Subject: Robotic mower for our grounds teams

Dear design office,

We look after parks, school fields and company lawns. Our drivers spend most of the summer riding up and down open grass. We want a battery robot mower that turns on the spot, has a 102 cm cutting deck and mows straight lines without a buried wire. We would take 200 a year. This is a premium product: downtime hurts us more than the price.

A driver must be able to ride on it and steer it, to teach it the borders and to bring it onto the trailer. Allow for a driver of 120 kg. Most of our ground is gentle, but there are short banks and ramps of up to 40%. It should mow at 2 m/s or more and do 1.5 ha on a charge. We expect the 8.1 kW of our present ride-ons, for blades and wheels together. Our depot chargers serve 44.8 V packs with up to 60 A, and a flat mower must be full after a night of 8 hours.

The cutting height must be set under power, at least from 45 to 110 mm, and the deck must give way over bumps.

On the trailer it gets a bay 1.9 m long and 1.25 m wide, under a shelf at 0.95 m. It may weigh 400 kg at most.

It works in rain and wet grass, near the public. The blade guarding must meet ISO 5395. It needs a stop key, must see obstacles, and must stop if its front touches something. If it dies on the lawn, one or two people must be able to push it away.

Regards,
Fleet manager, grounds maintenance

**Design reasoning**

**What the lawn asks of it**

I aim at 300 kg. My estimate of all pieces comes to about 340 kg, so I calculate with 340, and 460 kg with the driver.

- Bank of 40% (21.8°): 460 × 9.81 × 0.371 = 1,680 N, or 159 Nm at each of two wheels of 190 mm radius.
- Full power: 8,100 W / 44.8 V = 181 A.
- Area: with lanes of 0.92 m at 2 m/s, 1.5 ha takes 2.3 h.

**Layout and cutting**

1. **Two driven rear wheels and two trailing front casters.** The wheels steer by their difference in speed, and turn the mower on the spot by running in opposite directions. The cells (14 × 4.15 = 58 kg) stand over the rear axle, where their weight gives grip.

2. **Three blades of 360 mm.** The outer two stand 330 mm off the middle and the third 212 mm ahead, so they overlap by 30 mm and their tips pass 32 mm apart. Two blades would need 525 mm each. With the same overlap and gap they take 780 mm of length instead of 572, and the mower grows from 1,720 to about 1,930 mm, too long for the bay.

3. **A motor on each blade shaft.** One motor with a belt would add a wearing part that has to follow the moving deck. Each motor gives 5 Nm at 3,300 rpm, which is 1.7 kW and a tip speed of 62 m/s. The lower bearing sits in a long nose close to the blade.

4. **A shut ring round the blades.** The front skirt ends 4 mm below the blades, the rear tube 11 mm and the bolted side strips 14 mm. ISO 5395 asks for 3 mm. The ring moves with the deck, so this holds at every height. Chains hang in front.

**Wheels that climb and hold**

5. **Geared motors.** A direct hub motor would have to make all 159 Nm itself. I use 4.3 Nm motors (11 Nm peak) with a 25:1 planetary reducer, for 100 Nm rated and 250 Nm peak at the wheel. At 130 rpm the mower does 2.6 m/s.

6. **Structure behind that torque.** The reducer is rated at 260 Nm. A tyre slips at about 460 × 9.81 × 0.35 × 0.7 × 0.19 = 210 Nm, with 35% of the weight on it and a friction of 0.7. Two taper roller bearings carry each 42CrMo4 stub axle.

7. **Brakes.** 12 Nm on the motor shaft makes 12 × 25 = 300 Nm at the wheel. On the level the tyre slips at about 210 Nm, before the reducer's 260 Nm is passed. Backing down a 40% bank can put all the weight on the rear wheels: 460 × 9.81 × 0.928 / 2 × 0.7 × 0.19 = 278 Nm. So a weaker brake or a stronger reducer must be chosen. A lever under the tail latches each brake off for pushing.

**Frame and lift**

8. **Stepped rails of 42.4 × 4 mm tube, S355.** At the rear they run low, 230 mm off the middle, under the battery. Ahead of the axle they rise to 474 mm and spread to 340 mm. Straight low rails would hit the outer blade motors. With 15% of the weight on one caster, swung forward for reversing, bending at the foot of the step is 677 N × 956 mm / 4,241 mm³ = 153 MPa, ignoring the weight between.

9. **One actuator, two coupled shafts.** Four actuators would have to be kept in step. Here a link makes four hangers rise alike, from 40 to 125 mm of cut. The deck, about 70 kg, needs 690 N × 115 / 67 = 1,180 N of the actuator's 2,500 N. It only pushes, so the deck can float up. Noses on the shaft collars stop it just above the highest cut.

10. **A welded yoke pushes the deck** and holds it sideways. Its arms run between pairs of lugs, because they take the blows. The hangers carry only about 170 N each and sit beside single plates at the deck.

**Driver, energy and safety**

11. **A seat that folds away.** The front lid swings up 100° as the backrest. Raised, it stands well above 950 mm, so a fixed back wouldn't fit under the shelf. The joystick console swings up on the right, and its leads enter on the pivot axis, where they mostly twist.

12. **Fourteen iron-phosphate cells of 230 Ah** give 44.8 V and 10.3 kWh. A 250 A fuse, disconnect switch and contactor feed five inverters. Their heat sinks hang in the open air: 245 W over 0.48 m² at 12 W/m²K gives 43 K.

13. **Sensing and stopping.** Satellite positioning, a laser scanner, cameras and ultrasonic sensors guide it. A two-channel board reads the stop key, rubber front edge, seat switch and charge contact.

14. **Blade cables with slack.** Each 14 mm cable hangs in a loop from its plug to a clip on the deck. I estimate a least bend of 55 mm against the 49 mm it needs; this must be tested over the whole lift.

**Making 200 a year**

- Frame, deck and boxes: sawn or bent tube and laser-cut, bent sheet, welded. Thin walls get rivet nuts.
- Motor shafts, pins, drive housings and noses: turned.
- Blade motor housings: sand-cast A356, 600 a year, with seats turned in one set-up.
- Covers: 3 mm ASA, vacuum-formed with 3° draft, since injection tools for shells this large don't pay at 200.
- Fenders: rotomoulded HDPE. Rims: spun. Hub caps and cups: small injection mouldings.
- Bought: motors, reducers, brakes, bearings, tyres, cells, inverters, sensors, actuator, hinges.

**Assembly and service**

1. Weld and coat the frame; set its rivet nuts.
2. Build the drives on the bench. Press the stub axle into its outboard bearing before the inboard one goes in, so that the press force bypasses the rollers. Bolt the drives to the frame.
3. Raise the lift shafts with their blocks; fit link and actuator.
4. Build the deck with motors and blades, raise it, and pin hangers and yoke.
5. Fit battery box, fenders and controller box; lower in the clamped cells; shut the lid.
6. Add floor, sensor pod and nose, then covers, seat and console.
7. Fit casters and wheels.

The rear lid opens onto disconnect switch and charging socket. Blades come off with one bolt each, side strips with four.

**Check against the brief**

- Cut 102 cm: met, 1,020 mm.
- Height 45 to 110 mm: met, 40 to 125 mm. Giving way over bumps: to be tested, since the float ends at 127 mm and leaves only 17 mm at a cut of 110 mm and 2 mm at 125 mm. For more, the collar noses and the side cameras must move.
- Speed 2 m/s: met, 2.6 m/s. Power 8.1 kW: met by the motors' ratings, 2 × 1.5 + 3 × 1.7 kW. Their losses add to the 181 A, making 201 A at 90% efficiency, too much for a 200 A fuse, so it is one of 250 A, with 50 mm² leads; how long the mower stands full power is to be tested.
- Banks of 40% with driver: climbing met on peak torque only. Even unladen, the slope takes 118 Nm against 100 Nm rated, so long climbs would overheat the motors. Heating and grip: to be tested, above all downhill, where weight moves off the braked rear wheels onto the casters. With a driver its centre of gravity lies above 350 mm, too high to hold nose down. So safe driving on steep banks is missed: the computer must keep the nose uphill, limit the pull against tipping back, and back down only at a creep, since the spring brakes bite at full force when the stop key is pressed. These limits are still to be worked out.
- 1.5 ha on a charge: to be tested. The battery allows 4.5 kW on average.
- Charging in 8 h: met, 230 Ah / 60 A = 3.8 h plus the taper.
- Bay: met, about 1,720 × 1,111 × 838 mm, folded and with casters trailing. A caster swinging round reaches 607 mm from the middle, 48 mm beyond the side hoop. Both turned outward need 1,214 mm. With the swivels 40 mm further out they would need 1,294 mm, more than the bay's 1,250 mm. Backing out is to be tested. No driver fits under the shelf, so how to steer it in on foot must be worked out.
- Mass 400 kg: met by estimate at 340 kg, but 40 kg over my own aim. To be weighed.
- Driver of 120 kg: frame met at rest with 153 MPa. Kerb blows could double that to 305 MPa, within S355's 355 MPa; 3 mm walls would see 379 MPa. On uneven ground one caster can carry both shares, up to 305 MPa before any blow, so the rails' step must be recalculated for both together and strengthened. The rails are to be tested. Seat plate met with 1,177 N × 348 mm / 4 / 1,167 mm³ = 88 MPa, where even 5052-H32 sheet bears 193 MPa. The battery lid under the seat's posts is to be tested. The footplates' inner edges have a flange like the outer edges. Under a foot 250 mm long and 100 mm wide, a bare edge would see 1,177 N × (300 / 4 − 250 / 8) mm / 150 mm³ = 343 MPa, past S235's 235 MPa; with the flange's 324 mm³ it sees 159 MPa. To be tested with a full step.
- Blade guard depth: met. Rest of ISO 5395 and blade stopping time: to be tested.
- Touch stop: partly missed. The rubber edge spans about 880 mm, so the outer 110 to 120 mm on each side rely on the sensors, and so does anything lower than 300 mm or overhanging above 345 mm, which misses it. A touch-sensitive bumper must cover the whole front up to the pod guard, in open bars where the scanner looks out, and as low as a 40% ramp allows; how it clears scanner, casters and bay is to be worked out. At 2 m/s the mower runs on at least 2² / (2 × 9.81 × 0.7 × 0.7) = 0.42 m after a touch, so the scanner must slow it first.
- Stop key: fitted on the console and wired to the board; its stop is to be tested. Straight lines, teaching the borders and seeing obstacles: to be tested.
- Pushing by hand: brakes release; the effort is to be tested.
- Rain: gaskets and a curb are in place; to be tested.
- Cost: not costed. Downtime: the life of bearings, reducers and lift must be worked out.
- Other weak spot: the bearing boss of the cast motor housing is hard to feed, so the first casting should be cut open.

To the buyer: the model that follows still lacks the touch-sensitive bumper, the driving limits for steep banks, the stronger rails, a brake and reducer that match, and a way to steer it on foot. All must be worked out before it is released.

design.py (build123d, millimetres) builds the pieces and their assembly, and ends with product, the parts list, where each made piece names the folder of its shop programs. Part 1 of 6:

FILE: design.py
"""Commercial robotic zero-turn mower with a 102 cm deck. X forward, Y left, Z up; origin on the ground under the rear axle."""
import math
from functools import cache

from build123d import *


RIGHT, LEFT = -1, 1
SIDES = (RIGHT, LEFT)
UP, DOWN, AHEAD, BACK = (0, 0, 1), (0, 0, -1), (1, 0, 0), (-1, 0, 0)
PITCH = {3: 0.5, 4: 0.7, 5: 0.8, 6: 1, 8: 1.25, 10: 1.5, 12: 1.75, 16: 2}  # ISO 261 coarse threads
TIGHT, CUP_TIGHT = 0.015, 0.045  # a ball bearing's outer ring in its seat (M7), and a taper bearing's cup (P7)
SLIDING, WAVE_H = 0.012, 2  # the seat of a motor's floating bearing (H7), and the room for the wave washer behind it
SHRINK, STATOR_PIN = 0.16, (5, 14)  # a stator is shrunk into its housing, and a pin through the wall locks it
CLEAR = {3: 3.4, 4: 4.5, 5: 5.5, 6: 6.6, 8: 9, 10: 11, 12: 13}  # ISO 273 clearance holes
RIVET_NUT = {4: (6, 10), 5: (7, 11), 6: (9, 13), 8: (11, 16)}  # blind rivet nuts with a flush head: hole and length
NUT_HOLE = {d: hole for d, (hole, _) in RIVET_NUT.items()}

# ---- wheels
TYRE_D, TYRE_W, TYRE_Y, TREAD_BLOCKS = 380, 160, 360, 64
AXLE_Z = TYRE_D / 2
RIM_D, RIM_SEAT_D, RIM_W, RIM_T = 200, 177, 144, 2.5  # the bead seat of a 7 inch rim
HUB_FACE, HUB_CAP_D, HUB_CAP_H, HUB_CAP_T, HUB_CAP_PCD = 377, 100, 32, 2.5, 128
WHEEL_PCD, HUB_PILOT_D = 70, 40
SWIVEL_X, SWIVEL_Y, TRAIL = 1154, 412, 64
CASTER_D, CASTER_W, CASTER_RIM_D, CASTER_SEAT_D, CASTER_RIM_W, CASTER_RIM_T = 262, 100, 124, 100.8, 84, 2  # the bead seat of a 4 inch rim
CASTER_Z, CASTER_HUB_D, CASTER_HUB_W, CASTER_PCD = CASTER_D / 2, 48, 90, 66
FORK_TOP, FORK_W, FORK_T = 292, 138, 8
SLEEVE_D, SLEEVE_LOW, SLEEVE_TOP = 70, 304, 454
SWIVEL_BEARINGS = (SLEEVE_LOW, 411)

# ---- wheel drives, measured outward from the middle of the machine
PLATE_FACE, PLATE_T = 234, 8
MOTOR_D, MOTOR_BORE, MOTOR_BACK, MOTOR_FLANGE_D, MOTOR_PCD, SHIELD_PCD = 136, 116, 140, 172, 154, 126
REDUCER_FROM, REDUCER_TO, REDUCER_D, REDUCER_PCD, RATIO = 248, 298, 120, 106, 25
BRAKE_FACE, BRAKE_BACK, BRAKE_PCD, DRIVE_END = 124, 84, 88, 56
ROTOR_BEARINGS, HUB_BEARINGS = (130, 230), (310, 335)
DRIVE_STACK = (160, 215)
GLAND_D, GLAND_SEAT_D, GLAND_SINK, GLAND_STEM, GLAND_RIM = 20, 28, 2, 6.5, 1  # port and spot face for a cable gland M20 x 1.5 to EN 60423
CAM_R, CAM_D, CAM_SQUARE, RELEASE_FACE, RELEASE_T, RELEASE_L, RELEASE_SWING = 36, 12, 8, 48, 4, 230, 20  # the brake's hand release

# ---- frame
RAIL_D, RAIL_WALL, RAIL_BEND = 42.4, 4, 85
LOW_Y, LOW_Z, RAIL_Y, RAIL_Z = 230, 303, 340, 474
RAIL = [(-270, -LOW_Y, LOW_Z), (262, -LOW_Y, LOW_Z), (345, -RAIL_Y, RAIL_Z), (955, -RAIL_Y, RAIL_Z), (SWIVEL_X, -SWIVEL_Y, 378)]
COPE_LAND = 9  # a coped tube ends this far short of the axis of the tube that it meets
AXLE_BEAM_X, AXLE_BEAM = 106, (40, 40)
FLOOR_BEAM_X, FLOOR_BEAM = (460, 820), (60, 40)
FLOOR_Z = RAIL_Z + FLOOR_BEAM[1] / 2
NOSE_BEAM_X, NOSE_BEAM_Z, NOSE_BEAM, NOSE_BEAM_HALF = 1178, 355, (30, 40), 398
NOSE_BAR_D, NOSE_BAR_X, NOSE_BAR_Z, NOSE_BAR_Y = 32, 1235, 430, 395
INNER_D, INNER_Y, POST_D, POST_X, TIE_D, TIE_X, TIE_HALF = 35, 112, 32, 1002, 25, 1042, 99
HOOP_D, HOOP_X, HOOP_Y, HOOP_KNEE, HOOP_TOP, HOOP_BEND = 38, (456, 720), 540, 580, 811, 58
GUARD_D, GUARD_Y, GUARD_BEND = 32, 235.2, 64
GUARD = [(-175, -GUARD_Y, 265), (-398, -GUARD_Y, 265), (-372, -GUARD_Y, 660), (-372, GUARD_Y, 660), (-398, GUARD_Y, 265), (-175, GUARD_Y, 265)]
BRACKET_T, LIGHT_T, BEAM_WALL, TUBE_WALL, THIN_WALL, COVER_T = 4, 3, 3, 2.5, 2, 2
TRAY_Z = LOW_Z + RAIL_D / 2
SHELF_Z = 535
CAMERA_GUARD_X, CAMERA_GUARD_TOP = (483, 678), RAIL_Z + RAIL_D / 2

# ---- lift
SHAFT_X, SHAFT_Z, SHAFT_D, SHAFT_HALF = (431, 897), 397, 25, 432
ARM, ARM_ANGLE, ARM_W, ARM_T, LEVER_ANGLE = 115, 28, 56, 8, -26
CRANK, CRANK_Y = 70, 170
COLLAR_D, COLLAR_REACH, COLLAR_LAND, COLLAR_STOP = 42, 36, 12, 22  # the collars stop the shafts at that turn, just above the highest cut
BLOCK_Y, BLOCK_SIZE, BLOCK_BOLTS, BLOCK_HOLE = 338, (64, 30, 22), 44, 8.5
HANGER_Y, HANGER_LOW, EYE_W, EYE_D, PIN_D, PIN_PLAY = 412, 305, 18, 34, 12, 0.5
PIN_HOLE = PIN_D + 0.3
BESIDE = EYE_W / 2 + PIN_PLAY + ARM_T / 2  # from the middle of a rod end to the middle of its plate
DRAG_X, DRAG_Y, DRAG_Z, YOKE_H, YOKE_PLAY = (165, 470), 130, 292, 40, 1.25
ACTUATOR_PIVOT = (FLOOR_BEAM_X[1], 400)
CUT_NOW, CUT_LOW, CUT_HIGH = 90, 40, 125
GUARD_LOW = CUT_NOW - 4  # ISO 5395: the enclosure reaches at least 3 mm below the blades

# ---- deck
DECK_TOP, DECK_T, SKIRT_LOW, STRIP_LOW, STRIP_TOP = 241, 3, 100, 76, 128
DECK_SIDE = [(222, -460), (295, -460), (386, -544), (708, -544), (762, -520), (806, -472), (886, -472)]
DECK_FRONT = [(749.2, -521.8), (821, -354), (977, -125)]
FRONT_LINE = [*DECK_FRONT, *((x, -y) for x, y in DECK_FRONT[::-1])]
CURTAIN_Z, CURTAIN_RAIL, STRANDS, STRAND_PITCH, LINKS, LINK_SIZE = 184, (240, 18, 16), 15, 16, 5, (16, 13.6, 4)  # DIN 766 chain: pitch, width, wire
DECK_REAR = [(302, DECK_TOP - DECK_T), (302, 208), (258, 184), (213.5, 99.5)]
CUT_WIDTH, BLADE_L, BLADE_W, BLADE_T = 1020, 360, 60, 5
SPINDLE_XY = [(523, -(CUT_WIDTH - BLADE_L) / 2), (735, 0), (523, (CUT_WIDTH - BLADE_L) / 2)]
CAN_D, CAN_H, FIN_D, FINS, CAN_FLANGE_T, CAN_PCD = 166, 58, 202, 30, 8, 212
CAN_BORE, CAN_STACK, NOSE_PCD, NOSE_FLANGE_D, NOSE_FLANGE_T, NOSE_LOW, SPINDLE_BEARINGS = 150, (12, 38), 166, 180, 13, -100, (-90, 40)
BLADE_SEAT = CUT_NOW + BLADE_T - DECK_TOP
SCALP_X, SCALP_Z, SCALP_D, SCALP_W, SCALP_STEP, SCALP_HOLE = 868, 130, 115, 46, 17, 10.3

# ---- motor cables: that of each blade hangs in a service loop from its plug on the frame to a clip on the deck
PHASE_D, LOOP_R = 14, 90
CLIP_W, CLIP_T, CLIP_LINING, CLIP_HOLE, CLIP_REACH = 20, 1, 2, 8.4, 25  # a P-clip for M8, whose long lug leaves room for a socket on the nut
CLIP_R, CLIP_GRIP = PHASE_D / 2 + CLIP_LINING + CLIP_T, BRACKET_T + 2 * CLIP_T
CABLE_TAB_W, CABLE_TAB_HOLES = 30, (58, 76)
SIDE_LOOP, MIDDLE_LOOP = (82, CABLE_TAB_HOLES[0], 20, 25), (200, CABLE_TAB_HOLES[1], 6, 18)  # tab behind the motor's grommet, its hole, the clip's slope, the sag below the clip

# ---- battery and controller box
BOX_X, BOX_Y, BOX_T, FLANGE_W, SPACER = (-290, 235), 260, 2.5, 32, (30, 8.4, 6)
BOX_LOW, BOX_TOP, LID_T = TRAY_Z + BRACKET_T + SPACER[2], 613, 4
LID_GAP, LID_FOAM = 1.6, 2.5  # the lid is screwed down on washers, which squeezes its gasket by 36%
WALL_TOP = BOX_TOP - LID_GAP
LID_Z, CONTROL_FRONT, CONTROL_T = BOX_TOP + LID_T, 462, 3
CELL, SEPARATOR_T, CELL_FIRST, CELL_ROW, CELL_POLES, POLE_H, BAR_T, MAT_T = (54, 174, 204), 1, -205, 89, 123, 6, 2.5, 2  # 230 Ah prismatic cells
CELL_PITCH = CELL[0] + SEPARATOR_T
END_PLATE, END_HALF, TIE_Y, TIE_Z, TIE_L = (42, 200), 208, 186, (30, 170), 420
POLE_Z = BOX_LOW + BOX_T + MAT_T + CELL[2] + POLE_H
SINK, SINK_BASE, SINK_RIB, FIN_T, FIN_PITCH = (148, 84, 38), 6, (10, 16), 2.5, 9

# ---- covers: formed sheet with this wall, radius on the tool, and draft
WALL, TOOL_R, DRAFT = 3, 4, 3
RIM_GAP, GASKET_T, GASKET_BITE = 0.4, 1.4, 0.6  # a cover hangs on its posts, so its rim stays clear, or squeezes a foam gasket by 30%
EDGE_R = WALL + TOOL_R
DECKING_X, DECKING_Y, DECKING_LOW = (-350, 520), 335, 598
COVER_Z, COVER_Y, COVER_X, COVER_SEAM = LID_Z + WALL, 312, (-316, 452), 122
REAR_COVER_H, FRONT_COVER_H, FRONT_LID_H, SERVICE_LID_H = 152, 100, 36, 38
SERVICE_X, SERVICE_Y, NAME_X, NAME_Y, NAME_T = (-280, -50), 180, (180, 372), 190, 5
CURB_H, PEDESTAL, LATCH_W = 12, 4, 72
SEAT_X, SEAT_Y, SEAT_H, SEAT_PLATE_T, SEAT_SWING = (150, 430), 150, 23, 5, 100
LAMP_X, LAMP_Z, LATCH_X = -33, 718, 340
FENDER_Y, FENDER_WALL, FENDER_R = 455, 4, 10
FOOT_X, FOOT_Y, FOOT_T = (466, 925), (139.5, 316), 3
TUNNEL_Y, TUNNEL_TOP, TUNNEL_FRONT, PANEL_T = 136, 535, 940, 2.5
RAMP = [(690, FLOOR_Z + 6), (818, 665.5), (891, 665.5), (891, 576), (814, FLOOR_Z + 6)]
POD_X, POD_Y, POD_LOW, POD_TOP, HEAD_TOP = (893, 1058), 134, 574, 666, 722
CAP_X, CAP_D, CAP_H = 985, 272, 62
POD_GUARD_FOOT, POD_GUARD_KNEE, POD_GUARD_FRONT, POD_GUARD_BAR, POD_GUARD_EDGE = (810, 566), (1000, 793), 1146, (28, 12), 3
FASCIA_BACK, FASCIA_DEPTH, FASCIA_Z, FASCIA_Y, HOOD_H, HOOD_IN = 1195, 76, (345, 412), 378, 46, 140
EDGE_X, EDGE_Z, EDGE_D = 1290, 322, 42
PIVOT_X, PIVOT_Z, DRUM_D, CONSOLE_ARM_Y, CONSOLE_ARM_T, CONSOLE_SWING = 319, 597, 97, 470, 6, 80
CONSOLE_X, CONSOLE_Y, CONSOLE_LOW, CONSOLE_SEAM, CONSOLE_TOP, CONSOLE_RISE = (392, 790), (-490, -360), 643, 692, 716, 14


# ======== ways of drawing
def facing(point, way, across=None):
    """The place at point whose z axis points along way."""
    return Location(Plane(point, z_dir=way, x_dir=across or (AHEAD if abs(Vector(way).normalized().X) < 0.01 else Vector(way).cross(Vector(UP)) if abs(Vector(way).normalized().Z) < 0.99 else Vector(0, 1, 0).cross(Vector(way)))))


def circle_of(count, pcd, z, first=0, down=False):
    return [Rot(0, 0, first + 360 * k / count) * Pos(pcd / 2, 0, z) * Rot(180 * down, 0, 0) for k in range(count)]


def on(bases, places):
    return [base * place for base in bases for place in places]


def side_view(y):
    """The plane at y on which points are (x, z); it faces the right side."""
    return Plane.XZ.offset(-y)


def outline(plane, points):
    """A face through corners (u, v), or (u, v, radius) where the corner is round."""
    corners, edges, runs = [Vector(p[0], p[1]) for p in points], [], []
    for k, corner in enumerate(corners):
        a, b = (corners[k - 1] - corner).normalized(), (corners[(k + 1) % len(corners)] - corner).normalized()
        r, half = points[k][2] if len(points[k]) > 2 else 0, math.radians(a.get_angle(b)) / 2
        runs.append([corner + a * (r / math.tan(half)), corner + (a + b).normalized() * (r / math.sin(half) - r), corner + b * (r / math.tan(half))] if r else [corner])
    for run, following in zip(runs, runs[1:] + runs[:1]):
        edges += [Edge.make_three_point_arc(*run)] if len(run) > 1 else []
        edges += [Edge.make_line(run[-1], following[0])] if (run[-1] - following[0]).length > 1e-6 else []
    return Face(Wire(edges)).moved(Location(plane))


def oblong(xs, ys, radius):
    return [(xs[0], ys[0], radius), (xs[1], ys[0], radius), (xs[1], ys[1], radius), (xs[0], ys[1], radius)]


def prism(plane, points, start, end):
    return Solid.extrude(outline(plane.offset(start), points), plane.z_dir * (end - start))


def beside(points, by):
    """The line that runs `by` to the left of points."""
    corners = [Vector(p[0], p[1]) for p in points]
    normals = [(b - a).normalized().rotate(Axis.Z, 90) for a, b in zip(corners, corners[1:])]
    return [tuple(c + (u + v) * (by / (1 + u.dot(v))))[:2] for c, u, v in zip(corners, normals[:1] + normals, normals + normals[-1:])]


def folded_section(points, t, r=None):
    """The section of a sheet whose middle runs through points, with inside radius r (one, or one for each bend)."""
    turns = [math.copysign(1, (Vector(b) - Vector(a)).cross(Vector(c) - Vector(b)).Z) for a, b, c in zip(points, points[1:], points[2:])]
    radii = r if isinstance(r, list) else [r or t] * len(turns)
    left, right = ([(*p, radius) for p, radius in zip(beside(points, side * t / 2), [0, *(q + t * (turn != side) for q, turn in zip(radii, turns)), 0])] for side in (1, -1))
    return left + right[::-1]


def folded(plane, points, t, start, end, r=None):
    return prism(plane, folded_section(points, t, r), start, end)


def slab(xs, ys, zs):
    return Solid.make_box(abs(xs[1] - xs[0]), abs(ys[1] - ys[0]), abs(zs[1] - zs[0]), Plane((min(xs), min(ys), min(zs))))


def rod(start, end, d):
    return Solid.make_cylinder(d / 2, (Vector(end) - Vector(start)).length, Plane(start, z_dir=Vector(end) - Vector(start)))


def bores(places, d, depth, above=0.0):
    """Holes down the z axis of each place."""
    return [Solid.make_cylinder(d / 2, depth + above, Plane.XY.offset(-depth)).moved(place) for place in places]


def blind_taps(places, d, depth):
    """Blind tapped holes: the thread, the core hole three pitches deeper, and the drill's point."""
    core, floor = round(d - PITCH[d] + 0.01, 1) / 2, -depth - 3 * PITCH[d]
    hole = Solid.revolve(outline(Plane.XZ, [(0, 0), (d / 2, 0), (d / 2, -depth), (core, -depth), (core, floor), (0, floor - 0.6 * core)]), 360, Axis.Z)
    return [hole.moved(place) for place in places]


def blind_pilots(places, d, depth):
    """Blind holes for tapping screws, with the drill's point."""
    hole = Solid.revolve(outline(Plane.XZ, [(0, 1), (d / 2, 1), (d / 2, -depth), (0, -depth - 0.3 * d)]), 360, Axis.Z)
    return [hole.moved(place) for place in places]


def stepped(start, outside, inside=(), edge=0.5):
    """The half section of a round piece on the z axis. outside and inside: (diameter, up to z) from start upward; outer corners are chamfered."""
    def walk(steps):
        return [p for (d, z), (_, z0) in zip(steps, [(0, start), *steps]) for p in ((d / 2, z0), (d / 2, z))]

    points = walk(outside) + walk(inside or [(0, outside[-1][1])])[::-1]
    points, section = [Vector(p) for k, p in enumerate(points) if p != points[k - 1]], []
    for k, p in enumerate(points):
        a, b = points[k - 1] - p, points[(k + 1) % len(points)] - p
        broken = edge and p.X > 0 and a.cross(b).Z < 0 and min(a.length, b.length) > 2 * edge + 0.25
        section += [p + a.normalized() * edge, p + b.normalized() * edge] if broken else [p]
    return outline(Plane.XZ, [(p.X, p.Y) for p in section])


def barrel(start, outside, inside=(), edge=0.5):
    return Solid.revolve(stepped(start, outside, inside, edge), 360, Axis.Z)


def bent_tube(points, d, wall, radius):
    with BuildPart() as tube:
        with BuildLine() as path:
            FilletPolyline(*points, radius=radius)
        with BuildSketch(Plane(points[0], z_dir=Vector(points[1]) - Vector(points[0]))):
            Circle(d / 2)
            Circle(d / 2 - wall, mode=Mode.SUBTRACT)
        sweep(path=path.line)
    return tube.part


def box_tube(size, half, wall=BEAM_WALL):
    """A rectangular tube along y."""
    with BuildPart() as tube:
        with BuildSketch(Plane.XZ):
            RectangleRounded(*size, 1.5 * wall)
            RectangleRounded(size[0] - 2 * wall, size[1] - 2 * wall, 0.5 * wall, mode=Mode.SUBTRACT)
        extrude(amount=half, both=True)
    return tube.part


def short_of(start, end, by):
    return Vector(end) - (Vector(end) - Vector(start)).normalized() * by


def mirrored(part):
    with BuildPart() as other:
        add(part.mirror(Plane.XZ))
    return other.part


def mound(xs, ys, top, corners=(0, 0), edge=0, cuts=()):
    """The outer faces of a drafted block that stands on z = 0: its corners (rear, front) and top edges bevelled, and further faces (point, normal)."""
    walls = [((xs[0], 0), (-1, 0)), ((xs[1], 0), (1, 0)), ((0, ys[0]), (0, -1)), ((0, ys[1]), (0, 1))]
    walls += [((x - u * c, y), (u, v)) for x, u, c in zip(xs, (-1, 1), corners) for y, v in zip(ys, (-1, 1)) if c]
    faces, lean = [((0, 0, top), UP), *cuts], math.tan(math.radians(DRAFT))
    for point, way in walls:
        point, way = Vector(point), Vector(way).normalized()
        faces.append((point, way + Vector(0, 0, lean)))
        faces += [(point - way * (top - edge) * lean + Vector(0, 0, top - edge), way + Vector(UP))] * bool(edge)
    return faces


def swollen(mounds, radius):
    """The mounds as one body with round edges: radius EDGE_R gives the outside of a cover, TOOL_R the room in it."""
    bodies = []
    for faces in mounds:
        core = slab((-2000, 2000), (-2000, 2000), (-25, 500))
        for point, way in faces:
            core = core.split(Plane(Vector(point) - Vector(way).normalized() * EDGE_R, z_dir=way), Keep.BOTTOM)
        bodies.append(core.offset_3d([], radius, kind=Kind.ARC))
    return bodies[0].fuse(*bodies[1:]) if bodies[1:] else bodies[0]


def formed(mounds, rim=RIM_GAP):
    """A formed cover with its rim just above z = 0."""
    return swollen(mounds, EDGE_R).cut(swollen(mounds, TOOL_R)).cut(slab((-2000, 2000), (-2000, 2000), (-50, rim)))


def on_wall(foot, way, height):
    """The place on a drafted wall, at a height above the point foot of its rim."""
    lean, way = math.tan(math.radians(DRAFT)), Vector(way).normalized()
    return facing(Vector(foot) - way * height * lean + Vector(0, 0, height), way + Vector(0, 0, lean), Vector(UP).cross(way))


def behind(places, depth):
    """The places on the far side of a wall, facing the other way."""
    return [place * Pos(0, 0, -depth) * Rot(180, 0, 0) for place in places]


def lifted(places, by):
    return [place * Pos(0, 0, by) for place in places]


def under(places, z):
    return [Pos(p.position.X, p.position.Y, z) for p in places]


def right_of(places):
    return [place for place in places if place.position.Y < 0]


def arm_end(x, angle=ARM_ANGLE):
    """Where a lift arm on the shaft at x ends, as (x, z)."""
    return x - ARM * math.cos(math.radians(angle)), SHAFT_Z + ARM * math.sin(math.radians(angle))


# ======== where things sit
HERE = [Location()]
DRIVES = [facing((0, 0, AXLE_Z), (0, s, 0), (-s, 0, 0)) for s in SIDES]
SWIVELS = [Pos(SWIVEL_X, s * SWIVEL_Y, 0) for s in SIDES]
CASTER_AXLES = [facing((SWIVEL_X - TRAIL, s * SWIVEL_Y, CASTER_Z), (0, s, 0)) for s in SIDES]
SPINDLES = [Pos(x, y, DECK_TOP) * Rot(0, 0, turn) for (x, y), turn in zip(SPINDLE_XY, (120, 180, 240))]
BLADE_TURNS = [Pos(x, y, DECK_TOP) for x, y in SPINDLE_XY]
FLIP = Rot(180, 0, 0)

# wheel drives and wheels, in a drive's own axes
DRIVE_BOLTS = circle_of(6, MOTOR_PCD, PLATE_FACE + 12)
REDUCER_SCREWS = circle_of(6, REDUCER_PCD, REDUCER_TO + 12, 30)
SHIELD_SCREWS = circle_of(4, SHIELD_PCD, BRAKE_FACE - 2, 45, down=True)
REDUCER_TAPS, SHIELD_TAPS = (lifted(REDUCER_SCREWS, REDUCER_FROM - REDUCER_TO - 12), 6, 12), (lifted(SHIELD_SCREWS, BRAKE_FACE - 2 - MOTOR_BACK), 5, 14)  # places, thread, depth
BRAKE_SCREWS = circle_of(3, BRAKE_PCD, BRAKE_BACK, 90, down=True)
ENCODER_SCREWS = circle_of(2, 44, BRAKE_BACK - 4, down=True)
COVER_LEAD, BRAKE_CAM = Pos(0, 38, 0), Pos(0, -CAM_R, 0)  # where the leads of brake and encoder, and the hand release, pass the cover
GLAND = facing((0, MOTOR_D / 2 - GLAND_SINK, MOTOR_BACK + GLAND_RIM + GLAND_SEAT_D / 2), (0, 1, 0), DOWN)
DRIVE_PIN = facing((0, -MOTOR_D / 2, sum(DRIVE_STACK) / 2), (0, -1, 0))
RELEASES = [Pos(0, s * (RELEASE_FACE - RELEASE_T / 2), AXLE_Z - CAM_R) for s in SIDES]
RIM_FACE = HUB_FACE + 2 * RIM_T
WHEEL_BOLTS = circle_of(4, WHEEL_PCD, RIM_FACE, 45)
RIM_SCREWS = circle_of(3, HUB_CAP_PCD, RIM_FACE, 55)
HUB_CAP_SCREWS = circle_of(3, HUB_CAP_PCD, RIM_FACE + WALL, -5)
VALVE, VALVE_D, VALVE_TURN = Pos(0, 0, RIM_FACE + 12), 8, 85
CASTER_RIM_SCREWS = circle_of(4, CASTER_PCD, CASTER_RIM_T, 45)

# blade motors, in a spindle's own axes
CAN_BOLTS = circle_of(6, CAN_PCD, CAN_FLANGE_T, 30)
NOSE_SCREWS = circle_of(6, NOSE_PCD, -NOSE_FLANGE_T, down=True)
NOSE_TAPS = (lifted(NOSE_SCREWS, -NOSE_FLANGE_T), 6, 14)
CAN_PIN = Rot(0, 0, 1.5 * 360 / FINS) * facing((CAN_D / 2 + 1, 0, sum(CAN_STACK) / 2), AHEAD)
CAN_LEAD = Pos(55, 0, CAN_H)

# lift
BLOCKS = [Pos(x, s * BLOCK_Y, SHAFT_Z) for x in SHAFT_X for s in SIDES]
BRACKET_Z = SHAFT_Z + BLOCK_SIZE[2]
BLOCK_SCREWS = on(BLOCKS, [Pos(u * BLOCK_BOLTS / 2, 0, -BLOCK_SIZE[2]) * FLIP for u in (-1, 1)])
CRANK_Z = SHAFT_Z - CRANK
ACTUATOR_LENGTH = math.dist(ACTUATOR_PIVOT, (SHAFT_X[0], CRANK_Z))


def eye(point, toward):
    """The place of a rod end: its bore along y at point, its shank (local z) toward the other end."""
    way = Vector(toward) - Vector(point)
    return facing(point, way, Vector(0, 1, 0).cross(way))


def across(x, y, z, turn=0):
    """The place of a lift plate: drawn in (x, z) about its pivot, its middle at y, turned about the pivot as the deck rises."""
    return Pos(x, y, z) * Rot(0, turn, 0)


HANGERS = [((arm_end(x)[0], s * HANGER_Y, arm_end(x)[1]), (arm_end(x)[0], s * HANGER_Y, HANGER_LOW)) for x in SHAFT_X for s in SIDES]
LINK = ((SHAFT_X[0], -CRANK_Y, CRANK_Z), (SHAFT_X[1], -CRANK_Y, CRANK_Z))
DRAGS = [tuple((x, s * DRAG_Y, DRAG_Z) for x in DRAG_X) for s in SIDES]
ACTUATOR = ((ACTUATOR_PIVOT[0], CRANK_Y, ACTUATOR_PIVOT[1]), (SHAFT_X[0], CRANK_Y, CRANK_Z))
ROD_END_L = 50
ROD_ENDS = [eye(low, top) for top, low in HANGERS] + [eye(a, b) for a, b in (LINK, LINK[::-1])]


def pin_at(point, half):
    """A pin goes in from the outer side, whose face lies half beyond the point."""
    s = math.copysign(1, point[1])
    return facing((point[0], point[1] + s * (half + 0.2), point[2]), (0, s, 0))


# The lift's cranks, the actuator and the yoke bear on their pins between two plates; a hanger carries only a corner of the deck, 165 N.
LUG_APART = ARM_T + YOKE_PLAY
PIN_GRIP, CLEVIS_GRIP = EYE_W + ARM_T + PIN_PLAY + 0.4, 2 * BESIDE + ARM_T + 0.4
PINS = [pin_at(p, EYE_W / 2) for p in [top for top, _ in HANGERS[2:]] + [low for _, low in HANGERS]] + [pin_at(p, LUG_APART + ARM_T / 2) for ends in DRAGS for p in ends]
CLEVIS_PINS = [pin_at(p, BESIDE + ARM_T / 2) for p in (HANGERS[0][0], HANGERS[1][0], *LINK, *ACTUATOR)]
HANGER_BRACKETS = [Pos(x, math.copysign(HANGER_Y - BESIDE, y), z) * Rot(0, 0, 180 * (k > 1)) for k, (_, (x, y, z)) in enumerate(HANGERS)]
BRACKET_BOLT = (27, -10)
BRACKET_BOLTS = [facing((place * Pos(BRACKET_BOLT[0], 0, BRACKET_BOLT[1])).position + Vector(0, s * ARM_T / 2, 0), (0, s, 0)) for place, s in zip(HANGER_BRACKETS, SIDES * 2)]

# deck
STRIP_LINE = beside(DECK_SIDE, -DECK_T)
STRIP_BOLT_X, STRIP_BOLT_Z = (243, 432, 611, 786), 113


def on_line(line, x, z, t):
    """The place on the outer face of a right-hand upright sheet whose middle follows line."""
    a, b = next((Vector(a), Vector(b)) for a, b in zip(line, line[1:]) if a[0] <= x <= b[0])
    out = (b - a).normalized().rotate(Axis.Z, -90)
    return facing(a + (b - a) * ((x - a.X) / (b.X - a.X)) + out * t / 2 + Vector(0, 0, z), out)


def both_sides(places):
    def other(plane):
        return facing((plane.origin.X, -plane.origin.Y, plane.origin.Z), (plane.z_dir.X, -plane.z_dir.Y, plane.z_dir.Z), (plane.x_dir.X, -plane.x_dir.Y, plane.x_dir.Z))

    return [*places, *(other(Plane(place)) for place in places)]


STRIP_BOLTS = both_sides([on_line(STRIP_LINE, x, STRIP_BOLT_Z, DECK_T) for x in STRIP_BOLT_X])
CURTAINS = [facing((Vector(a) + Vector(b)) / 2 + Vector(0, 0, CURTAIN_Z), (Vector(b) - Vector(a)).rotate(Axis.Z, -90)) * Pos(0, 0, DECK_T / 2) for a, b in zip(FRONT_LINE[1:4], FRONT_LINE[2:])]
CURTAIN_SCREWS = [Pos(u * 96, 0, CURTAIN_RAIL[2]) for u in (-1, 1)]
SCALP_GRIP = DECK_T + ARM_T
SCALP_Y = -DECK_SIDE[-1][1] + DECK_T / 2 - SCALP_GRIP
SCALP_AXLES = [facing((SCALP_X, s * SCALP_Y, SCALP_Z), (0, -s, 0)) for s in SIDES]

# battery and electrics
BOX_FLOOR = BOX_LOW + BOX_T
BOX_BOLT_Y, END_BOLT_X = 196, 27
BOX_BOLTS = [Pos(-40, s * BOX_BOLT_Y, BOX_FLOOR) for s in SIDES]
CELL_X = [CELL_FIRST + k * CELL_PITCH for k in range(7)]
CELLS = [Pos(x, s * CELL_ROW, BOX_FLOOR + MAT_T) for s in SIDES for x in CELL_X]
SEPARATORS = [Pos(CELL_FIRST + (k - 0.5) * CELL_PITCH, 0, BOX_FLOOR) for k in range(len(CELL_X) + 1)]
STACK_X = (CELL_X[0] - CELL[0] / 2 - SEPARATOR_T, CELL_X[-1] + CELL[0] / 2 + SEPARATOR_T)
POLE_Y = (CELL_ROW + CELL_POLES / 2, CELL_ROW - CELL_POLES / 2)
CELL_BARS = [Pos(x + CELL_PITCH / 2, s * POLE_Y[k % 2], POLE_Z) for s in SIDES for k, x in enumerate(CELL_X[:-1])] + [Pos(CELL_FIRST, 0, POLE_Z) * Rot(0, 0, 90)]
POLE_LUGS = [Pos(CELL_X[-1], s * POLE_Y[0], POLE_Z) for s in SIDES]
POLE_SCREWS = [Pos(x, s * y, POLE_Z + BAR_T) for s in SIDES for x in CELL_X for y in POLE_Y]
END_PLATES = [Pos(STACK_X[1], 0, BOX_FLOOR), Pos(STACK_X[0], 0, BOX_FLOOR) * Rot(0, 0, 180)]
END_PLATE_SCREWS = [Pos(END_BOLT_X, s * BOX_BOLT_Y, BRACKET_T) for s in SIDES]
BOX_FEET = BOX_BOLTS + under(on(END_PLATES, END_PLATE_SCREWS), BOX_FLOOR)
TIE_NUTS = [facing((BRACKET_T, s * TIE_Y, z), AHEAD) for s in SIDES for z in TIE_Z]
BREATHER = Pos(212, 0, BOX_FLOOR)
LID_SCREWS = [Pos(x, s * (BOX_Y - 17), COVER_Z) for x in (-255, -30, 200, 420) for s in SIDES]
CONTROL_FLOOR = FLOOR_Z + CONTROL_T
CONTROL_SCREWS = [Pos(445, s * 150, CONTROL_FLOOR) for s in SIDES]
CONTROL_BACK_SCREWS = [facing((BOX_X[1] - BOX_T, s * 150, 585), BACK) for s in SIDES]
INVERTER_Y = (-200, -100, 0, 100, 200)
INVERTERS = [Pos(352, y, CONTROL_FLOOR) for y in INVERTER_Y]
FLOOR_LEADS = [Pos(258, y, CONTROL_FLOOR) for y in (-150, -50, 50, 150)]
SOCKETS, SOCKET_L = [Pos(FLOOR_LEADS[0].position.X, y, FLOOR_Z) * FLIP for y in INVERTER_Y], 44
FOOT_H, FOOT_REACH, PLUG = 4, 9, (36, 30, 14)  # the mounting feet and the plug of the electric units
UNIT_SIZE = {"Inverter": (116, 84, 52), "Main fuse": (90, 44, 44), "Contactor": (66, 66, 72), "Converter": (130, 90, 46), "Disconnect": (66, 66, 96), "Charge socket": (66, 66, 96), "Charge relay": (50, 44, 72),
             "Fuse box": (70, 110, 48), "Computer": (100, 140, 56), "Receiver": (80, 110, 34), "Cell monitor": (130, 44, 18)}
UNIT_PLACE = {"Main fuse": Pos(20, -150, LID_Z), "Contactor": Pos(20, 0, LID_Z), "Converter": Pos(15, 170, LID_Z), "Disconnect": Pos(-165, -55, LID_Z), "Charge socket": Pos(-165, 55, LID_Z),
              "Charge relay": Pos(-30, 78, LID_Z), "Fuse box": Pos(202, 0, LID_Z), "Computer": Pos(275, -150, LID_Z), "Receiver": Pos(275, 165, LID_Z)}
MONITOR = facing((BOX_X[1] - BOX_T, 0, 582), BACK)


def feet(name, places):
    return on(places, [Pos(u * (UNIT_SIZE[name][0] / 2 + FOOT_REACH), 0, FOOT_H) for u in (-1, 1)])


UNIT_SCREWS = [screw for name, place in UNIT_PLACE.items() for screw in feet(name, [place])]
BOARD, BOARD_SIZE, BOARD_T, BOARD_LIFT, BOARD_HOLE_D = Pos(382, 0, LID_Z + 10), (104, 240), 1.6, 10, 3.2
BOARD_HOLES = [Pos(u * (BOARD_SIZE[0] / 2 - 5), v * y, BOARD_T) for u in (-1, 1) for v in (-1, 1) for y in (38, BOARD_SIZE[1] / 2 - 5)]
LID_LEADS = [Pos(92, s * 100, LID_Z) for s in SIDES] + [Pos(-70, 0, LID_Z)]
LID_WAY, LID_WAY_SIZE = Pos(290, 10, LID_Z), (100, 60)
COVER_WAY_Z, WAY_D, ENTRY = 45, 56, (24, 72, 80)


def loop_places(socket, spindle, back, hole, slope, sag):
    """A service loop's tab and clip on the line from socket to motor, the tab on the inner side, and the height of its lowest point."""
    start, end = (place.position for place in under([socket, spindle * CAN_LEAD], DECK_TOP))
    foot, turn = facing(short_of(start, end, back), UP, end - start), Rot(0, 0, 180 * (spindle.position.Y > 0))
    clip = foot * Pos(0, 0, hole) * Rot(0, -slope, 0) * Pos(0, 0, CLIP_REACH) * turn
    return foot * turn * Pos(0, CLIP_R + BRACKET_T / 2, 0), clip, clip.position.Z - sag


CABLE_TABS, CABLE_CLIPS, LOOP_LOWS = zip(*(loop_places(socket, spindle, *sizes) for socket, spindle, sizes in zip(SOCKETS[::2], SPINDLES, (SIDE_LOOP, MIDDLE_LOOP, SIDE_LOOP))))
CLIP_SCREW = facing((0, CLIP_R + BRACKET_T, -CLIP_REACH), (0, 1, 0))

# covers
COVER = Pos(0, 0, COVER_Z)
REAR_TOP, FRONT_TOP = COVER_Z + REAR_COVER_H, COVER_Z + FRONT_COVER_H
REAR_COVER_SCREWS = [Pos(x, s * 140, REAR_TOP + CURB_H) for x in (-245, -85) for s in SIDES]
KEY_SWITCH = Pos(-95, 0, REAR_TOP + CURB_H)
NAME_SCREWS = [Pos(x, s * (NAME_Y - 16), FRONT_TOP + FRONT_LID_H + NAME_T) for x in (NAME_X[0] + 20, NAME_X[1] - 20) for s in SIDES]
SEAT_Z, STRAP, KNUCKLE = FRONT_TOP + SEAT_PLATE_T, (30, 8), (22, 14)
SEAT_SCREWS = [Pos(x, s * (NAME_Y - 16), SEAT_Z + STRAP[1]) for x in (170, 385) for s in SIDES]
SEAT_PIVOT, SEAT_LEAD = Vector(66, 0, FRONT_TOP + 18), Pos(400, 92, FRONT_TOP)
SEAT_HINGES = [facing(SEAT_PIVOT + Vector(0, s * (NAME_Y - 16), 0), (0, -1, 0)) for s in SIDES]
SERVICE_LID, FRONT_LID = Pos(0, 0, REAR_TOP), Pos(0, 0, FRONT_TOP)
HANDLE_X, HANDLE_HALF = -157, 132
HANDLE = Pos(HANDLE_X, 0, REAR_TOP + SERVICE_LID_H)
HANDLE_SCREWS = [HANDLE * Pos(0, s * (HANDLE_HALF - 18), -WALL) * FLIP for s in SIDES]
HINGE_X, HINGE_AXIS, LEAF_T, LID_SWING = sum(SERVICE_X) / 2, (SERVICE_Y + 7, REAR_TOP + 6), 2.5, 75
PRESS_NUT_D = 7
HINGE_BASE_SCREWS = [Pos(HINGE_X + u * 60, SERVICE_Y + 26, REAR_TOP + LEAF_T) for u in (-1, 1)]
HINGE_LEAF_SCREWS = [SERVICE_LID * on_wall((HINGE_X + u * 30, SERVICE_Y), (0, 1), 17) * Pos(0, 0, LEAF_T) for u in (-1, 1)]
SIGNAL_LAMPS = [COVER * on_wall((LAMP_X, s * COVER_Y), (0, s), LAMP_Z - COVER_Z) for s in SIDES]
BEZEL_T = 3
LATCHES = [Pos(LATCH_X, 0, FRONT_TOP) * Rot(0, 0, turn) for turn in (0, 180)]
FRONT_LID_Y = 268
LATCH_SCREWS = on(LATCHES, behind([on_wall((u * 18, -FRONT_LID_Y), (0, -1), 14) for u in (-1, 1)], WALL))
TAIL_BAR = facing((BOX_X[0] - 8, 0, 345), BACK, (0, 1, 0))
TAIL_BAR_DEPTH = 68
TAIL_BAR_SCREWS = [TAIL_BAR * Pos(s * 75, -18, TAIL_BAR_DEPTH) for s in SIDES]
TAIL_SENSORS = [TAIL_BAR * Pos(y, -6, TAIL_BAR_DEPTH) for y in (-160, 160, 0)]

# fenders
FENDER_SCREWS = both_sides([facing((x, -BOX_Y + BOX_T, z), (0, 1, 0)) for x, z in ((-240, 550), (-240, 505), (70, 550), (160, 490))])
FENDER_LEADS = both_sides([facing((-130, -BOX_Y + BOX_T, 535), (0, 1, 0))])
FENDER_TOP, FENDER_FALL = 586, 26
CUP_D, CUP_DEPTH, CUP_T = 84, 70, 2
CUPS = both_sides([facing((-20, -385, FENDER_TOP - FENDER_FALL * (385 - BOX_Y) / (FENDER_Y - BOX_Y)), (0, -FENDER_FALL, FENDER_Y - BOX_Y))])
RECESS, RECESS_SIZE = side_view(-FENDER_Y).location * Pos(168, 468) * Rot(0, 0, -42), (96, 38, 16)
FENDER_CAMERAS = both_sides([RECESS * Pos(10, 0, -RECESS_SIZE[2])])
TAIL_CORNER = [(-277, -FENDER_Y), (-382, -312)]
TAIL_LAMPS = both_sides([facing(Vector(TAIL_CORNER[0]) * 0.46 + Vector(TAIL_CORNER[1]) * 0.54 + Vector(0, 0, 523), (Vector(TAIL_CORNER[1]) - Vector(TAIL_CORNER[0])).rotate(Axis.Z, 90))])
FENDER_CAMERA_SCREWS, TAIL_LAMP_SCREWS = [Pos(u, 0, 3) for u in (-34, -14)], [Pos(u * 62, 0, 3) for u in (-1, 1)]

# floor and pod
FOOT_SCREWS = [Pos(x, s * y, FLOOR_Z + FOOT_T) for s in SIDES for x, y in ((478, 185), (478, 280), (820, 185), (820, 280))]
TUNNEL_SCREWS = [Pos(x, s * 85, TUNNEL_TOP) for x in (478, 835) for s in SIDES]
RAMP_Y = TUNNEL_Y + PANEL_T
RAMP_SCREWS = [facing((x, s * RAMP_Y, 516), (0, s, 0)) for s in SIDES for x in (735, 800)]
POD = Pos(0, 0, POD_LOW)
POD_PLATE_Z = POD_LOW + 6
POD_POSTS = [Pos(x, s * 62, POD_TOP + WALL) for x in (930, 1005) for s in SIDES]
POD_SIDE_SCREWS = [POD * on_wall((924, s * POD_Y), (0, s), 66) for s in SIDES]
HEAD, HEAD_FRONT, GROUND_T = Pos(0, 0, HEAD_TOP) * FLIP, 1044, 3
LIDAR = HEAD * on_wall((HEAD_FRONT, 0), (1, 0), 28)
LIDAR_SCREWS = behind([LIDAR * Pos(u * 32, 0, 0) for u in (-1, 1)], WALL)
CAP = Pos(CAP_X, 0, HEAD_TOP)
CAP_SCREWS = [CAP * on_wall((u * CAP_D / 2, 0), (u, 0), 17) for u in (-1, 1)]
TAB_GAP = 0.45  # between the round cap and the flat tabs that hold it
ANTENNA = CAP * Pos(0, 0, GROUND_T)
POD_GUARD_Y = RAMP_Y + POD_GUARD_BAR[1] / 2
POD_GUARD = [(x, s * POD_GUARD_Y, z) for s, way in ((RIGHT, 1), (LEFT, -1)) for x, z in (POD_GUARD_FOOT, POD_GUARD_KNEE, (POD_GUARD_FRONT, POD_GUARD_KNEE[1]))[::way]]
POD_GUARD_BENDS = [50, 110, 110, 50]
POD_GUARD_SCREWS = both_sides([facing(short_of(POD_GUARD[1], POD_GUARD[0], run) - Vector(0, POD_GUARD_BAR[1] / 2, 0), (0, -1, 0)) for run in (16, 98)])

# nose
FASCIA_H = FASCIA_Z[1] - FASCIA_Z[0]
FASCIA = facing((FASCIA_BACK, 0, sum(FASCIA_Z) / 2), AHEAD, (0, 1, 0))
FASCIA_SCREWS = [FASCIA * Pos(s * 113, 11, FASCIA_DEPTH) for s in SIDES]
HEADLAMPS = [FASCIA * Pos(s * 268, 6, FASCIA_DEPTH) for s in SIDES]
NOSE_SONARS = [FASCIA * Pos(s * 156, 6, FASCIA_DEPTH) for s in SIDES] + [FASCIA * on_wall((s * FASCIA_Y, -2), (s, 0), 38) for s in SIDES]
HOOD = Pos(0, 0, FASCIA_Z[1])
NOSE_BEAM_TOP = NOSE_BEAM_Z + NOSE_BEAM[1] / 2
HOOD_SCREWS = [Pos(NOSE_BEAM_X + 4, s * y, FASCIA_Z[1] + HOOD_H) for s in SIDES for y in (175, 335)]
EDGE_PLATE_Z = NOSE_BEAM_Z - NOSE_BEAM[1] / 2
EDGE_SCREWS = [Pos(1256, y, EDGE_PLATE_Z) for y in (-290, -150, 150, 290)]
SIDE_CAMERAS = [facing((596, s * 380, 446), UP, (-s, 0, 0)) for s in SIDES] + [facing((984, s * 372, BRACKET_Z), UP, (-s, 0, 0)) for s in SIDES]
CAMERA_SCREWS = on(SIDE_CAMERAS, [Pos(u * 16, 26, -4) * FLIP for u in (-1, 1)])
CAMERA_BOXES = [facing((580, s * 392, CAMERA_GUARD_TOP), UP, (-s, 0, 0)) for s in SIDES]

CAMERA_BOX_SCREWS = on(CAMERA_BOXES, [Pos(u * 70, -8, LIGHT_T) for u in (-1, 1)])

# console
STAND_T, WASHER_T, SPRING_T = 6, 3, 3
STAND_Y = -CONSOLE_ARM_Y + CONSOLE_ARM_T + WASHER_T
PIVOT = facing((PIVOT_X, -CONSOLE_ARM_Y, PIVOT_Z), (0, -1, 0))
STAND_BOLTS = [Pos(x, -492, SHELF_Z + STAND_T) for x in (258, 386)]
DRUM_H, DRUM_SEAT_D, STOP_R, STOP_D, STOP_ANGLE = 34, 11, 33, 12, 200
DRUM_SCREWS = circle_of(2, 76, DRUM_H - 7, 158)
STOP_PIN = Rot(0, 0, STOP_ANGLE) * Pos(STOP_R, 0, -16)
ARM_SCREWS = [facing((x, -CONSOLE_ARM_Y, z), (0, -1, 0)) for x, z in ((577, 620), (609, 604))]
CONSOLE_MID = sum(CONSOLE_Y) / 2
CONSOLE_UPPER, CONSOLE_LOWER = Pos(0, CONSOLE_MID, CONSOLE_SEAM), Pos(0, CONSOLE_MID, CONSOLE_SEAM) * FLIP
CONSOLE_SCREWS = [Pos(x, CONSOLE_MID + v, CONSOLE_TOP + rise) for x, v, rise in ((494, -24, 0), (494, 34, 0), (716, -24, CONSOLE_RISE), (716, 34, CONSOLE_RISE))]
KEYPAD, DISPLAY = Pos(440, CONSOLE_MID, CONSOLE_TOP), Pos(562, CONSOLE_MID, CONSOLE_TOP)
JOYSTICK, STOP_KEY = Pos(670, CONSOLE_MID, CONSOLE_TOP + CONSOLE_RISE), Pos(753, CONSOLE_MID, CONSOLE_TOP + CONSOLE_RISE)
CONSOLE_LEAD = Pos(420, CONSOLE_MID + 30, CONSOLE_LOW) * FLIP
STEM_D, STEM_HOLE = 20, 20.5  # panel units have an M20 x 1.5 stem and a lock nut
PEG_D, PEG_HOLE, PEG_REACH = 5, 5.1, 22  # those that mustn't turn stand on two shouldered pegs
PEGS, PEGS_ACROSS = [Pos(u * PEG_REACH, 0) for u in (-1, 1)], [Pos(0, v * PEG_REACH) for v in (-1, 1)]
GROMMET_HOLE, GROMMET_BORE = 24, 17


# Sheet, tube walls and fenders are too thin for a thread of their own, so each screw has a rivet nut: (host, thread, places on the host's face)
FITTING_SCREWS = on(FENDER_CAMERAS, FENDER_CAMERA_SCREWS) + on(TAIL_LAMPS, TAIL_LAMP_SCREWS)
FLOOR_SCREWS = under(FOOT_SCREWS + TUNNEL_SCREWS + CONTROL_SCREWS, FLOOR_Z)
ANCHORS = [
    *((f"Floor beam {end}-1", 6, [p for p in FLOOR_SCREWS if abs(p.position.X - x) < FLOOR_BEAM[0] / 2]) for end, x in zip(("rear", "front"), FLOOR_BEAM_X)),
    ("Nose beam-1", 6, under(HOOD_SCREWS, NOSE_BEAM_TOP)),
    ("Pod plate-1", 6, under(POD_POSTS, POD_PLATE_Z)),
    ("Battery tray-1", 8, under(BOX_FEET, TRAY_Z + BRACKET_T)),
    ("Console shelf-1", 8, under(STAND_BOLTS, SHELF_Z)),
    ("Fascia bracket-1", 6, lifted(FASCIA_SCREWS, -WALL)),
    *((f"{name} {side}-1", d, lifted([p for p in screws if s * p.position.Y > 0], -grip)) for side, s in zip(("right", "left"), SIDES) for name, d, screws, grip in (
        ("Rear bracket", 8, BLOCK_SCREWS[:4], 2 * BLOCK_SIZE[2]), ("Front bracket", 8, BLOCK_SCREWS[4:], 2 * BLOCK_SIZE[2]), ("Front bracket", 5, CAMERA_SCREWS[4:], 4),
        ("Side skirt", 6, STRIP_BOLTS, DECK_T), ("Battery side", 6, LID_SCREWS[:6], COVER_Z - WALL_TOP), ("Controller side", 6, LID_SCREWS[6:], COVER_Z - WALL_TOP),
        ("Fender", 6, FENDER_SCREWS, BOX_T), ("Fender", 4, FITTING_SCREWS, 3))),
    *((f"Rim inner-{k + 1}", d, lifted(on([drive], screws), -grip)) for k, drive in enumerate(DRIVES) for d, screws, grip in ((6, RIM_SCREWS, RIM_T), (5, HUB_CAP_SCREWS, RIM_T + WALL))),
    ("Front skirt-1", 6, lifted(on(CURTAINS, CURTAIN_SCREWS), -CURTAIN_RAIL[2])),
    ("Battery tub-1", 6, lifted(TAIL_BAR_SCREWS, -TAIL_BAR_DEPTH - 8)),
    ("Controller box-1", 6, lifted(CONTROL_BACK_SCREWS, -BOX_T)),
    ("Battery lid-1", 5, under(UNIT_SCREWS, LID_Z)),
    ("Battery lid-1", 6, under(REAR_COVER_SCREWS + SEAT_SCREWS, LID_Z)),
    ("Tunnel-1", 6, lifted(RAMP_SCREWS, -PANEL_T)),
    ("Ground plate-1", 4, lifted(CAP_SCREWS, -WALL - TAB_GAP)),
    ("Console bracket-1", 6, under(CONSOLE_SCREWS, CONSOLE_LOW)),
    ("Console bracket-1", 8, lifted(ARM_SCREWS, -CONSOLE_ARM_T)),
]
NUT_SEATS = {d: [(host, place) for host, size, places in ANCHORS if size == d for place in places] for d in RIVET_NUT}

# ======== frame
ARM_WAY = (Vector(RAIL[4]) - Vector(RAIL[3])).normalized()
RAIL_PATH = [*RAIL[:4], tuple(short_of(RAIL[3], RAIL[4], 16))]
SLEEVE_ROOM = [rod((SWIVEL_X, s * SWIVEL_Y, 250), (SWIVEL_X, s * SWIVEL_Y, 500), SLEEVE_D) for s in SIDES]


def rail_room(y, z):
    return [rod((-400, s * y, z), (1000, s * y, z), RAIL_D) for s in SIDES]


@cache
def make_rail_right():
    with BuildPart() as rail:
        add(bent_tube(RAIL_PATH, RAIL_D, RAIL_WALL, RAIL_BEND))
        add(SLEEVE_ROOM[0], mode=Mode.SUBTRACT)
    return rail.part


def make_rail_left():
    return mirrored(make_rail_right())


def make_axle_beam():
    with BuildPart() as beam:
        add(box_tube(AXLE_BEAM, LOW_Y - COPE_LAND))
        add(rail_room(LOW_Y, 0), mode=Mode.SUBTRACT)
    return beam.part


def floor_beam(x):
    """A cross beam under the floor, with a rivet nut for all that is screwed down on it."""
    with BuildPart() as beam:
        add(box_tube(FLOOR_BEAM, RAIL_Y - COPE_LAND).moved(Pos(x, 0, RAIL_Z)))
        add(rail_room(RAIL_Y, RAIL_Z), mode=Mode.SUBTRACT)
        screws = [p.position for p in FOOT_SCREWS + TUNNEL_SCREWS + CONTROL_SCREWS if abs(p.position.X - x) < FLOOR_BEAM[0] / 2]
        add(bores([Pos(p.X, p.Y, FLOOR_Z) for p in screws], NUT_HOLE[6], 5), mode=Mode.SUBTRACT)
    return beam.part


def make_floor_beam_rear():
    return floor_beam(FLOOR_BEAM_X[0])


def make_floor_beam_front():
    return floor_beam(FLOOR_BEAM_X[1])


def make_nose_beam():
    with BuildPart() as beam:
        add(box_tube(NOSE_BEAM, NOSE_BEAM_HALF).moved(Pos(NOSE_BEAM_X, 0, NOSE_BEAM_Z)))
        add(SLEEVE_ROOM, mode=Mode.SUBTRACT)
        add(bores([Pos(p.position.X, p.position.Y, NOSE_BEAM_TOP) for p in HOOD_SCREWS], NUT_HOLE[6], 5), mode=Mode.SUBTRACT)
    return beam.part


NOSE_BAR_END = short_of((NOSE_BAR_X, -NOSE_BAR_Y, NOSE_BAR_Z), (SWIVEL_X, -SWIVEL_Y, NOSE_BAR_Z), 28)
NOSE_BAR = [tuple(NOSE_BAR_END), (NOSE_BAR_X, -NOSE_BAR_Y, NOSE_BAR_Z), (NOSE_BAR_X, NOSE_BAR_Y, NOSE_BAR_Z), (NOSE_BAR_END.X, -NOSE_BAR_END.Y, NOSE_BAR_Z)]


def make_nose_bar():
    with BuildPart() as bar:
        add(bent_tube(NOSE_BAR, NOSE_BAR_D, TUBE_WALL, GUARD_BEND))
        add(SLEEVE_ROOM, mode=Mode.SUBTRACT)
    return bar.part


# The inner rails slope from the front floor beam down to the nose beam; pod posts and tie stand on them.
INNER_FROM, INNER_TO = Vector(FLOOR_BEAM_X[1] + FLOOR_BEAM[0] / 2, 0, RAIL_Z), Vector(NOSE_BEAM_X - NOSE_BEAM[0] / 2, 0, NOSE_BEAM_Z)
INNER_SLOPE, INNER_L = math.degrees(math.atan2(INNER_FROM.Z - INNER_TO.Z, INNER_TO.X - INNER_FROM.X)), (INNER_TO - INNER_FROM).length


def on_inner_rail(x, y):
    return Pos(x, y, INNER_FROM.Z - (x - INNER_FROM.X) * math.tan(math.radians(INNER_SLOPE)))


POST_L = POD_PLATE_Z - BRACKET_T - on_inner_rail(POST_X, 0).position.Z


def make_inner_rail():
    with BuildPart() as rail:
        with BuildSketch(Plane.YZ.offset(-20)):
            Circle(INNER_D / 2)
            Circle(INNER_D / 2 - TUBE_WALL, mode=Mode.SUBTRACT)
        extrude(amount=INNER_L + 40)
        upright = Vector(AHEAD).rotate(Axis.Y, -INNER_SLOPE)
        split(bisect_by=Plane((0, 0, 0), z_dir=upright), keep=Keep.TOP)
        split(bisect_by=Plane((INNER_L, 0, 0), z_dir=upright), keep=Keep.BOTTOM)
    return rail.part


def make_pod_post():
    with BuildPart() as post:
        with BuildSketch(Plane.XY.offset(-20)):
            Circle(POST_D / 2)
            Circle(POST_D / 2 - TUBE_WALL, mode=Mode.SUBTRACT)
        extrude(amount=POST_L + 20)
        split(bisect_by=Plane((0, 0, COPE_LAND + 2), z_dir=Vector(UP).rotate(Axis.Y, INNER_SLOPE)), keep=Keep.TOP)
        Cylinder(INNER_D / 2, 100, rotation=(0, 90 + INNER_SLOPE, 0), mode=Mode.SUBTRACT)
    return post.part


def make_pod_tie():
    with BuildPart() as tie:
        with BuildSketch(Plane.XZ):
            Circle(TIE_D / 2)
            Circle(TIE_D / 2 - THIN_WALL, mode=Mode.SUBTRACT)
        extrude(amount=TIE_HALF, both=True)
        with Locations(*[(0, s * INNER_Y) for s in SIDES]):
            Cylinder(INNER_D / 2, 60, rotation=(0, 90, 0), mode=Mode.SUBTRACT)
    return tie.part


def make_pod_plate():
    with BuildPart() as plate:
        half = POD_Y - 5
        add(prism(Plane.XY, [(900, -half, 6), (1022, -half, 6), (1050, -half + 28, 6), (1050, half - 28, 6), (1022, half, 6), (900, half, 6)], POD_PLATE_Z - BRACKET_T, POD_PLATE_Z))
        add(bores(POD_POSTS, NUT_HOLE[6], 100), mode=Mode.SUBTRACT)
        add(bores([Pos(POST_X, s * INNER_Y, POD_PLATE_Z) for s in SIDES], 8, 10), mode=Mode.SUBTRACT)  # vents for the posts
    return plate.part


HOOP_FOOT = short_of((0, -HOOP_Y, HOOP_KNEE), (0, -RAIL_Y, RAIL_Z), COPE_LAND + 3)
HOOP = [(x, y, z) for x, way in zip(HOOP_X, (1, -1)) for y, z in ((HOOP_FOOT.Y, HOOP_FOOT.Z), (-HOOP_Y, HOOP_KNEE), (-HOOP_Y, HOOP_TOP))[::way]]


def make_side_hoop():
    with BuildPart() as hoop:
        add(bent_tube(HOOP, HOOP_D, TUBE_WALL, HOOP_BEND))
        add(rail_room(RAIL_Y, RAIL_Z)[0], mode=Mode.SUBTRACT)
    return hoop.part


HOOP_GUSSET = facing((HOOP_X[1], -RAIL_Y, RAIL_Z), (0, RAIL_Z - HOOP_KNEE, RAIL_Y - HOOP_Y))


def make_hoop_gusset():
    """Between the rail and the hoop's front leg."""
    u, v = HOOP_D / 2, RAIL_D / 2
    with BuildPart() as gusset:
        add(prism(Plane.XY, [(u, v), (u + 70, v), (u + 70, v + 5), (u + 5, v + 45), (u, v + 45)], -BRACKET_T / 2, BRACKET_T / 2))
    return gusset.part


def make_rear_guard():
    return bent_tube(GUARD, GUARD_D, THIN_WALL, GUARD_BEND)


def make_guard_plate():
    with BuildPart() as plate:
        add(prism(Plane.XZ, [(-238, 247, 3), (-176, 247, 3), (-168, 321, 3), (-205, 321), (-211, 314, 3), (-217, 321), (-250, 321, 3), (-250, 309), (-278, 309, 3), (-290, 292, 3), (-290, 277, 3), (-238, 277)], -BRACKET_T / 2, BRACKET_T / 2))
    return plate.part


def make_motor_plate():
    """A channel that hangs under rail and axle beams, in the drive's own axes."""
    face, top = PLATE_FACE - PLATE_T / 2, LOW_Z - RAIL_D / 2 - AXLE_Z
    with BuildPart() as plate:
        add(folded(Plane.XZ, [(-AXLE_BEAM_X, face - 70), (-AXLE_BEAM_X, face), (AXLE_BEAM_X, face), (AXLE_BEAM_X, face - 70)], PLATE_T, -top, 96, 10))
        for s in SIDES:
            add(slab((s * (AXLE_BEAM_X - PLATE_T / 2), s * (AXLE_BEAM_X + PLATE_T / 2)), (top, top + (RAIL_D - AXLE_BEAM[1]) / 2), (face - 70, face - 25)))
        add(bores([Pos(0, 0, PLATE_FACE)], MOTOR_D + 0.6, 20), mode=Mode.SUBTRACT)
        add(bores(DRIVE_BOLTS, 8, 30), mode=Mode.SUBTRACT)
    return plate.part


def make_battery_tray():
    z, y = TRAY_Z + BRACKET_T / 2, BOX_Y + 6
    with BuildPart() as tray:
        add(folded(Plane.YZ, [(-y, 352), (-y, z), (y, z), (y, 352)], BRACKET_T, BOX_X[0] - 4, 198))
        with BuildSketch(Plane.XY.offset(TRAY_Z)):
            with Locations((-46, 0)):
                RectangleRounded(400, 330, 30)
        extrude(amount=BRACKET_T, mode=Mode.SUBTRACT)
        add(bores(BOX_FEET, NUT_HOLE[8], 20), mode=Mode.SUBTRACT)
    return tray.part


@cache
def make_rear_bracket_right():
    """Carries the rear lift shaft between rail and floor beam, and rises to the console shelf."""
    web, floor = -RAIL_Y - RAIL_D / 2 - BRACKET_T / 2, BRACKET_Z + BRACKET_T / 2
    with BuildPart() as bracket:
        add(folded(Plane.YZ, [(web, 448), (web, floor), (-294, floor), (-294, RAIL_Z - FLOOR_BEAM[1] / 2)], BRACKET_T, 392, 478))
        add(prism(side_view(web), [(392, 430), (433, 430), (433, SHELF_Z - BRACKET_T), (335, SHELF_Z - BRACKET_T), (335, 462, 8), (378, 436, 8), (392, 436)], -BRACKET_T / 2, BRACKET_T / 2))
        add(bores(BLOCK_SCREWS[:2], NUT_HOLE[8], 60), mode=Mode.SUBTRACT)
    return bracket.part


def make_rear_bracket_left():
    return mirrored(make_rear_bracket_right())
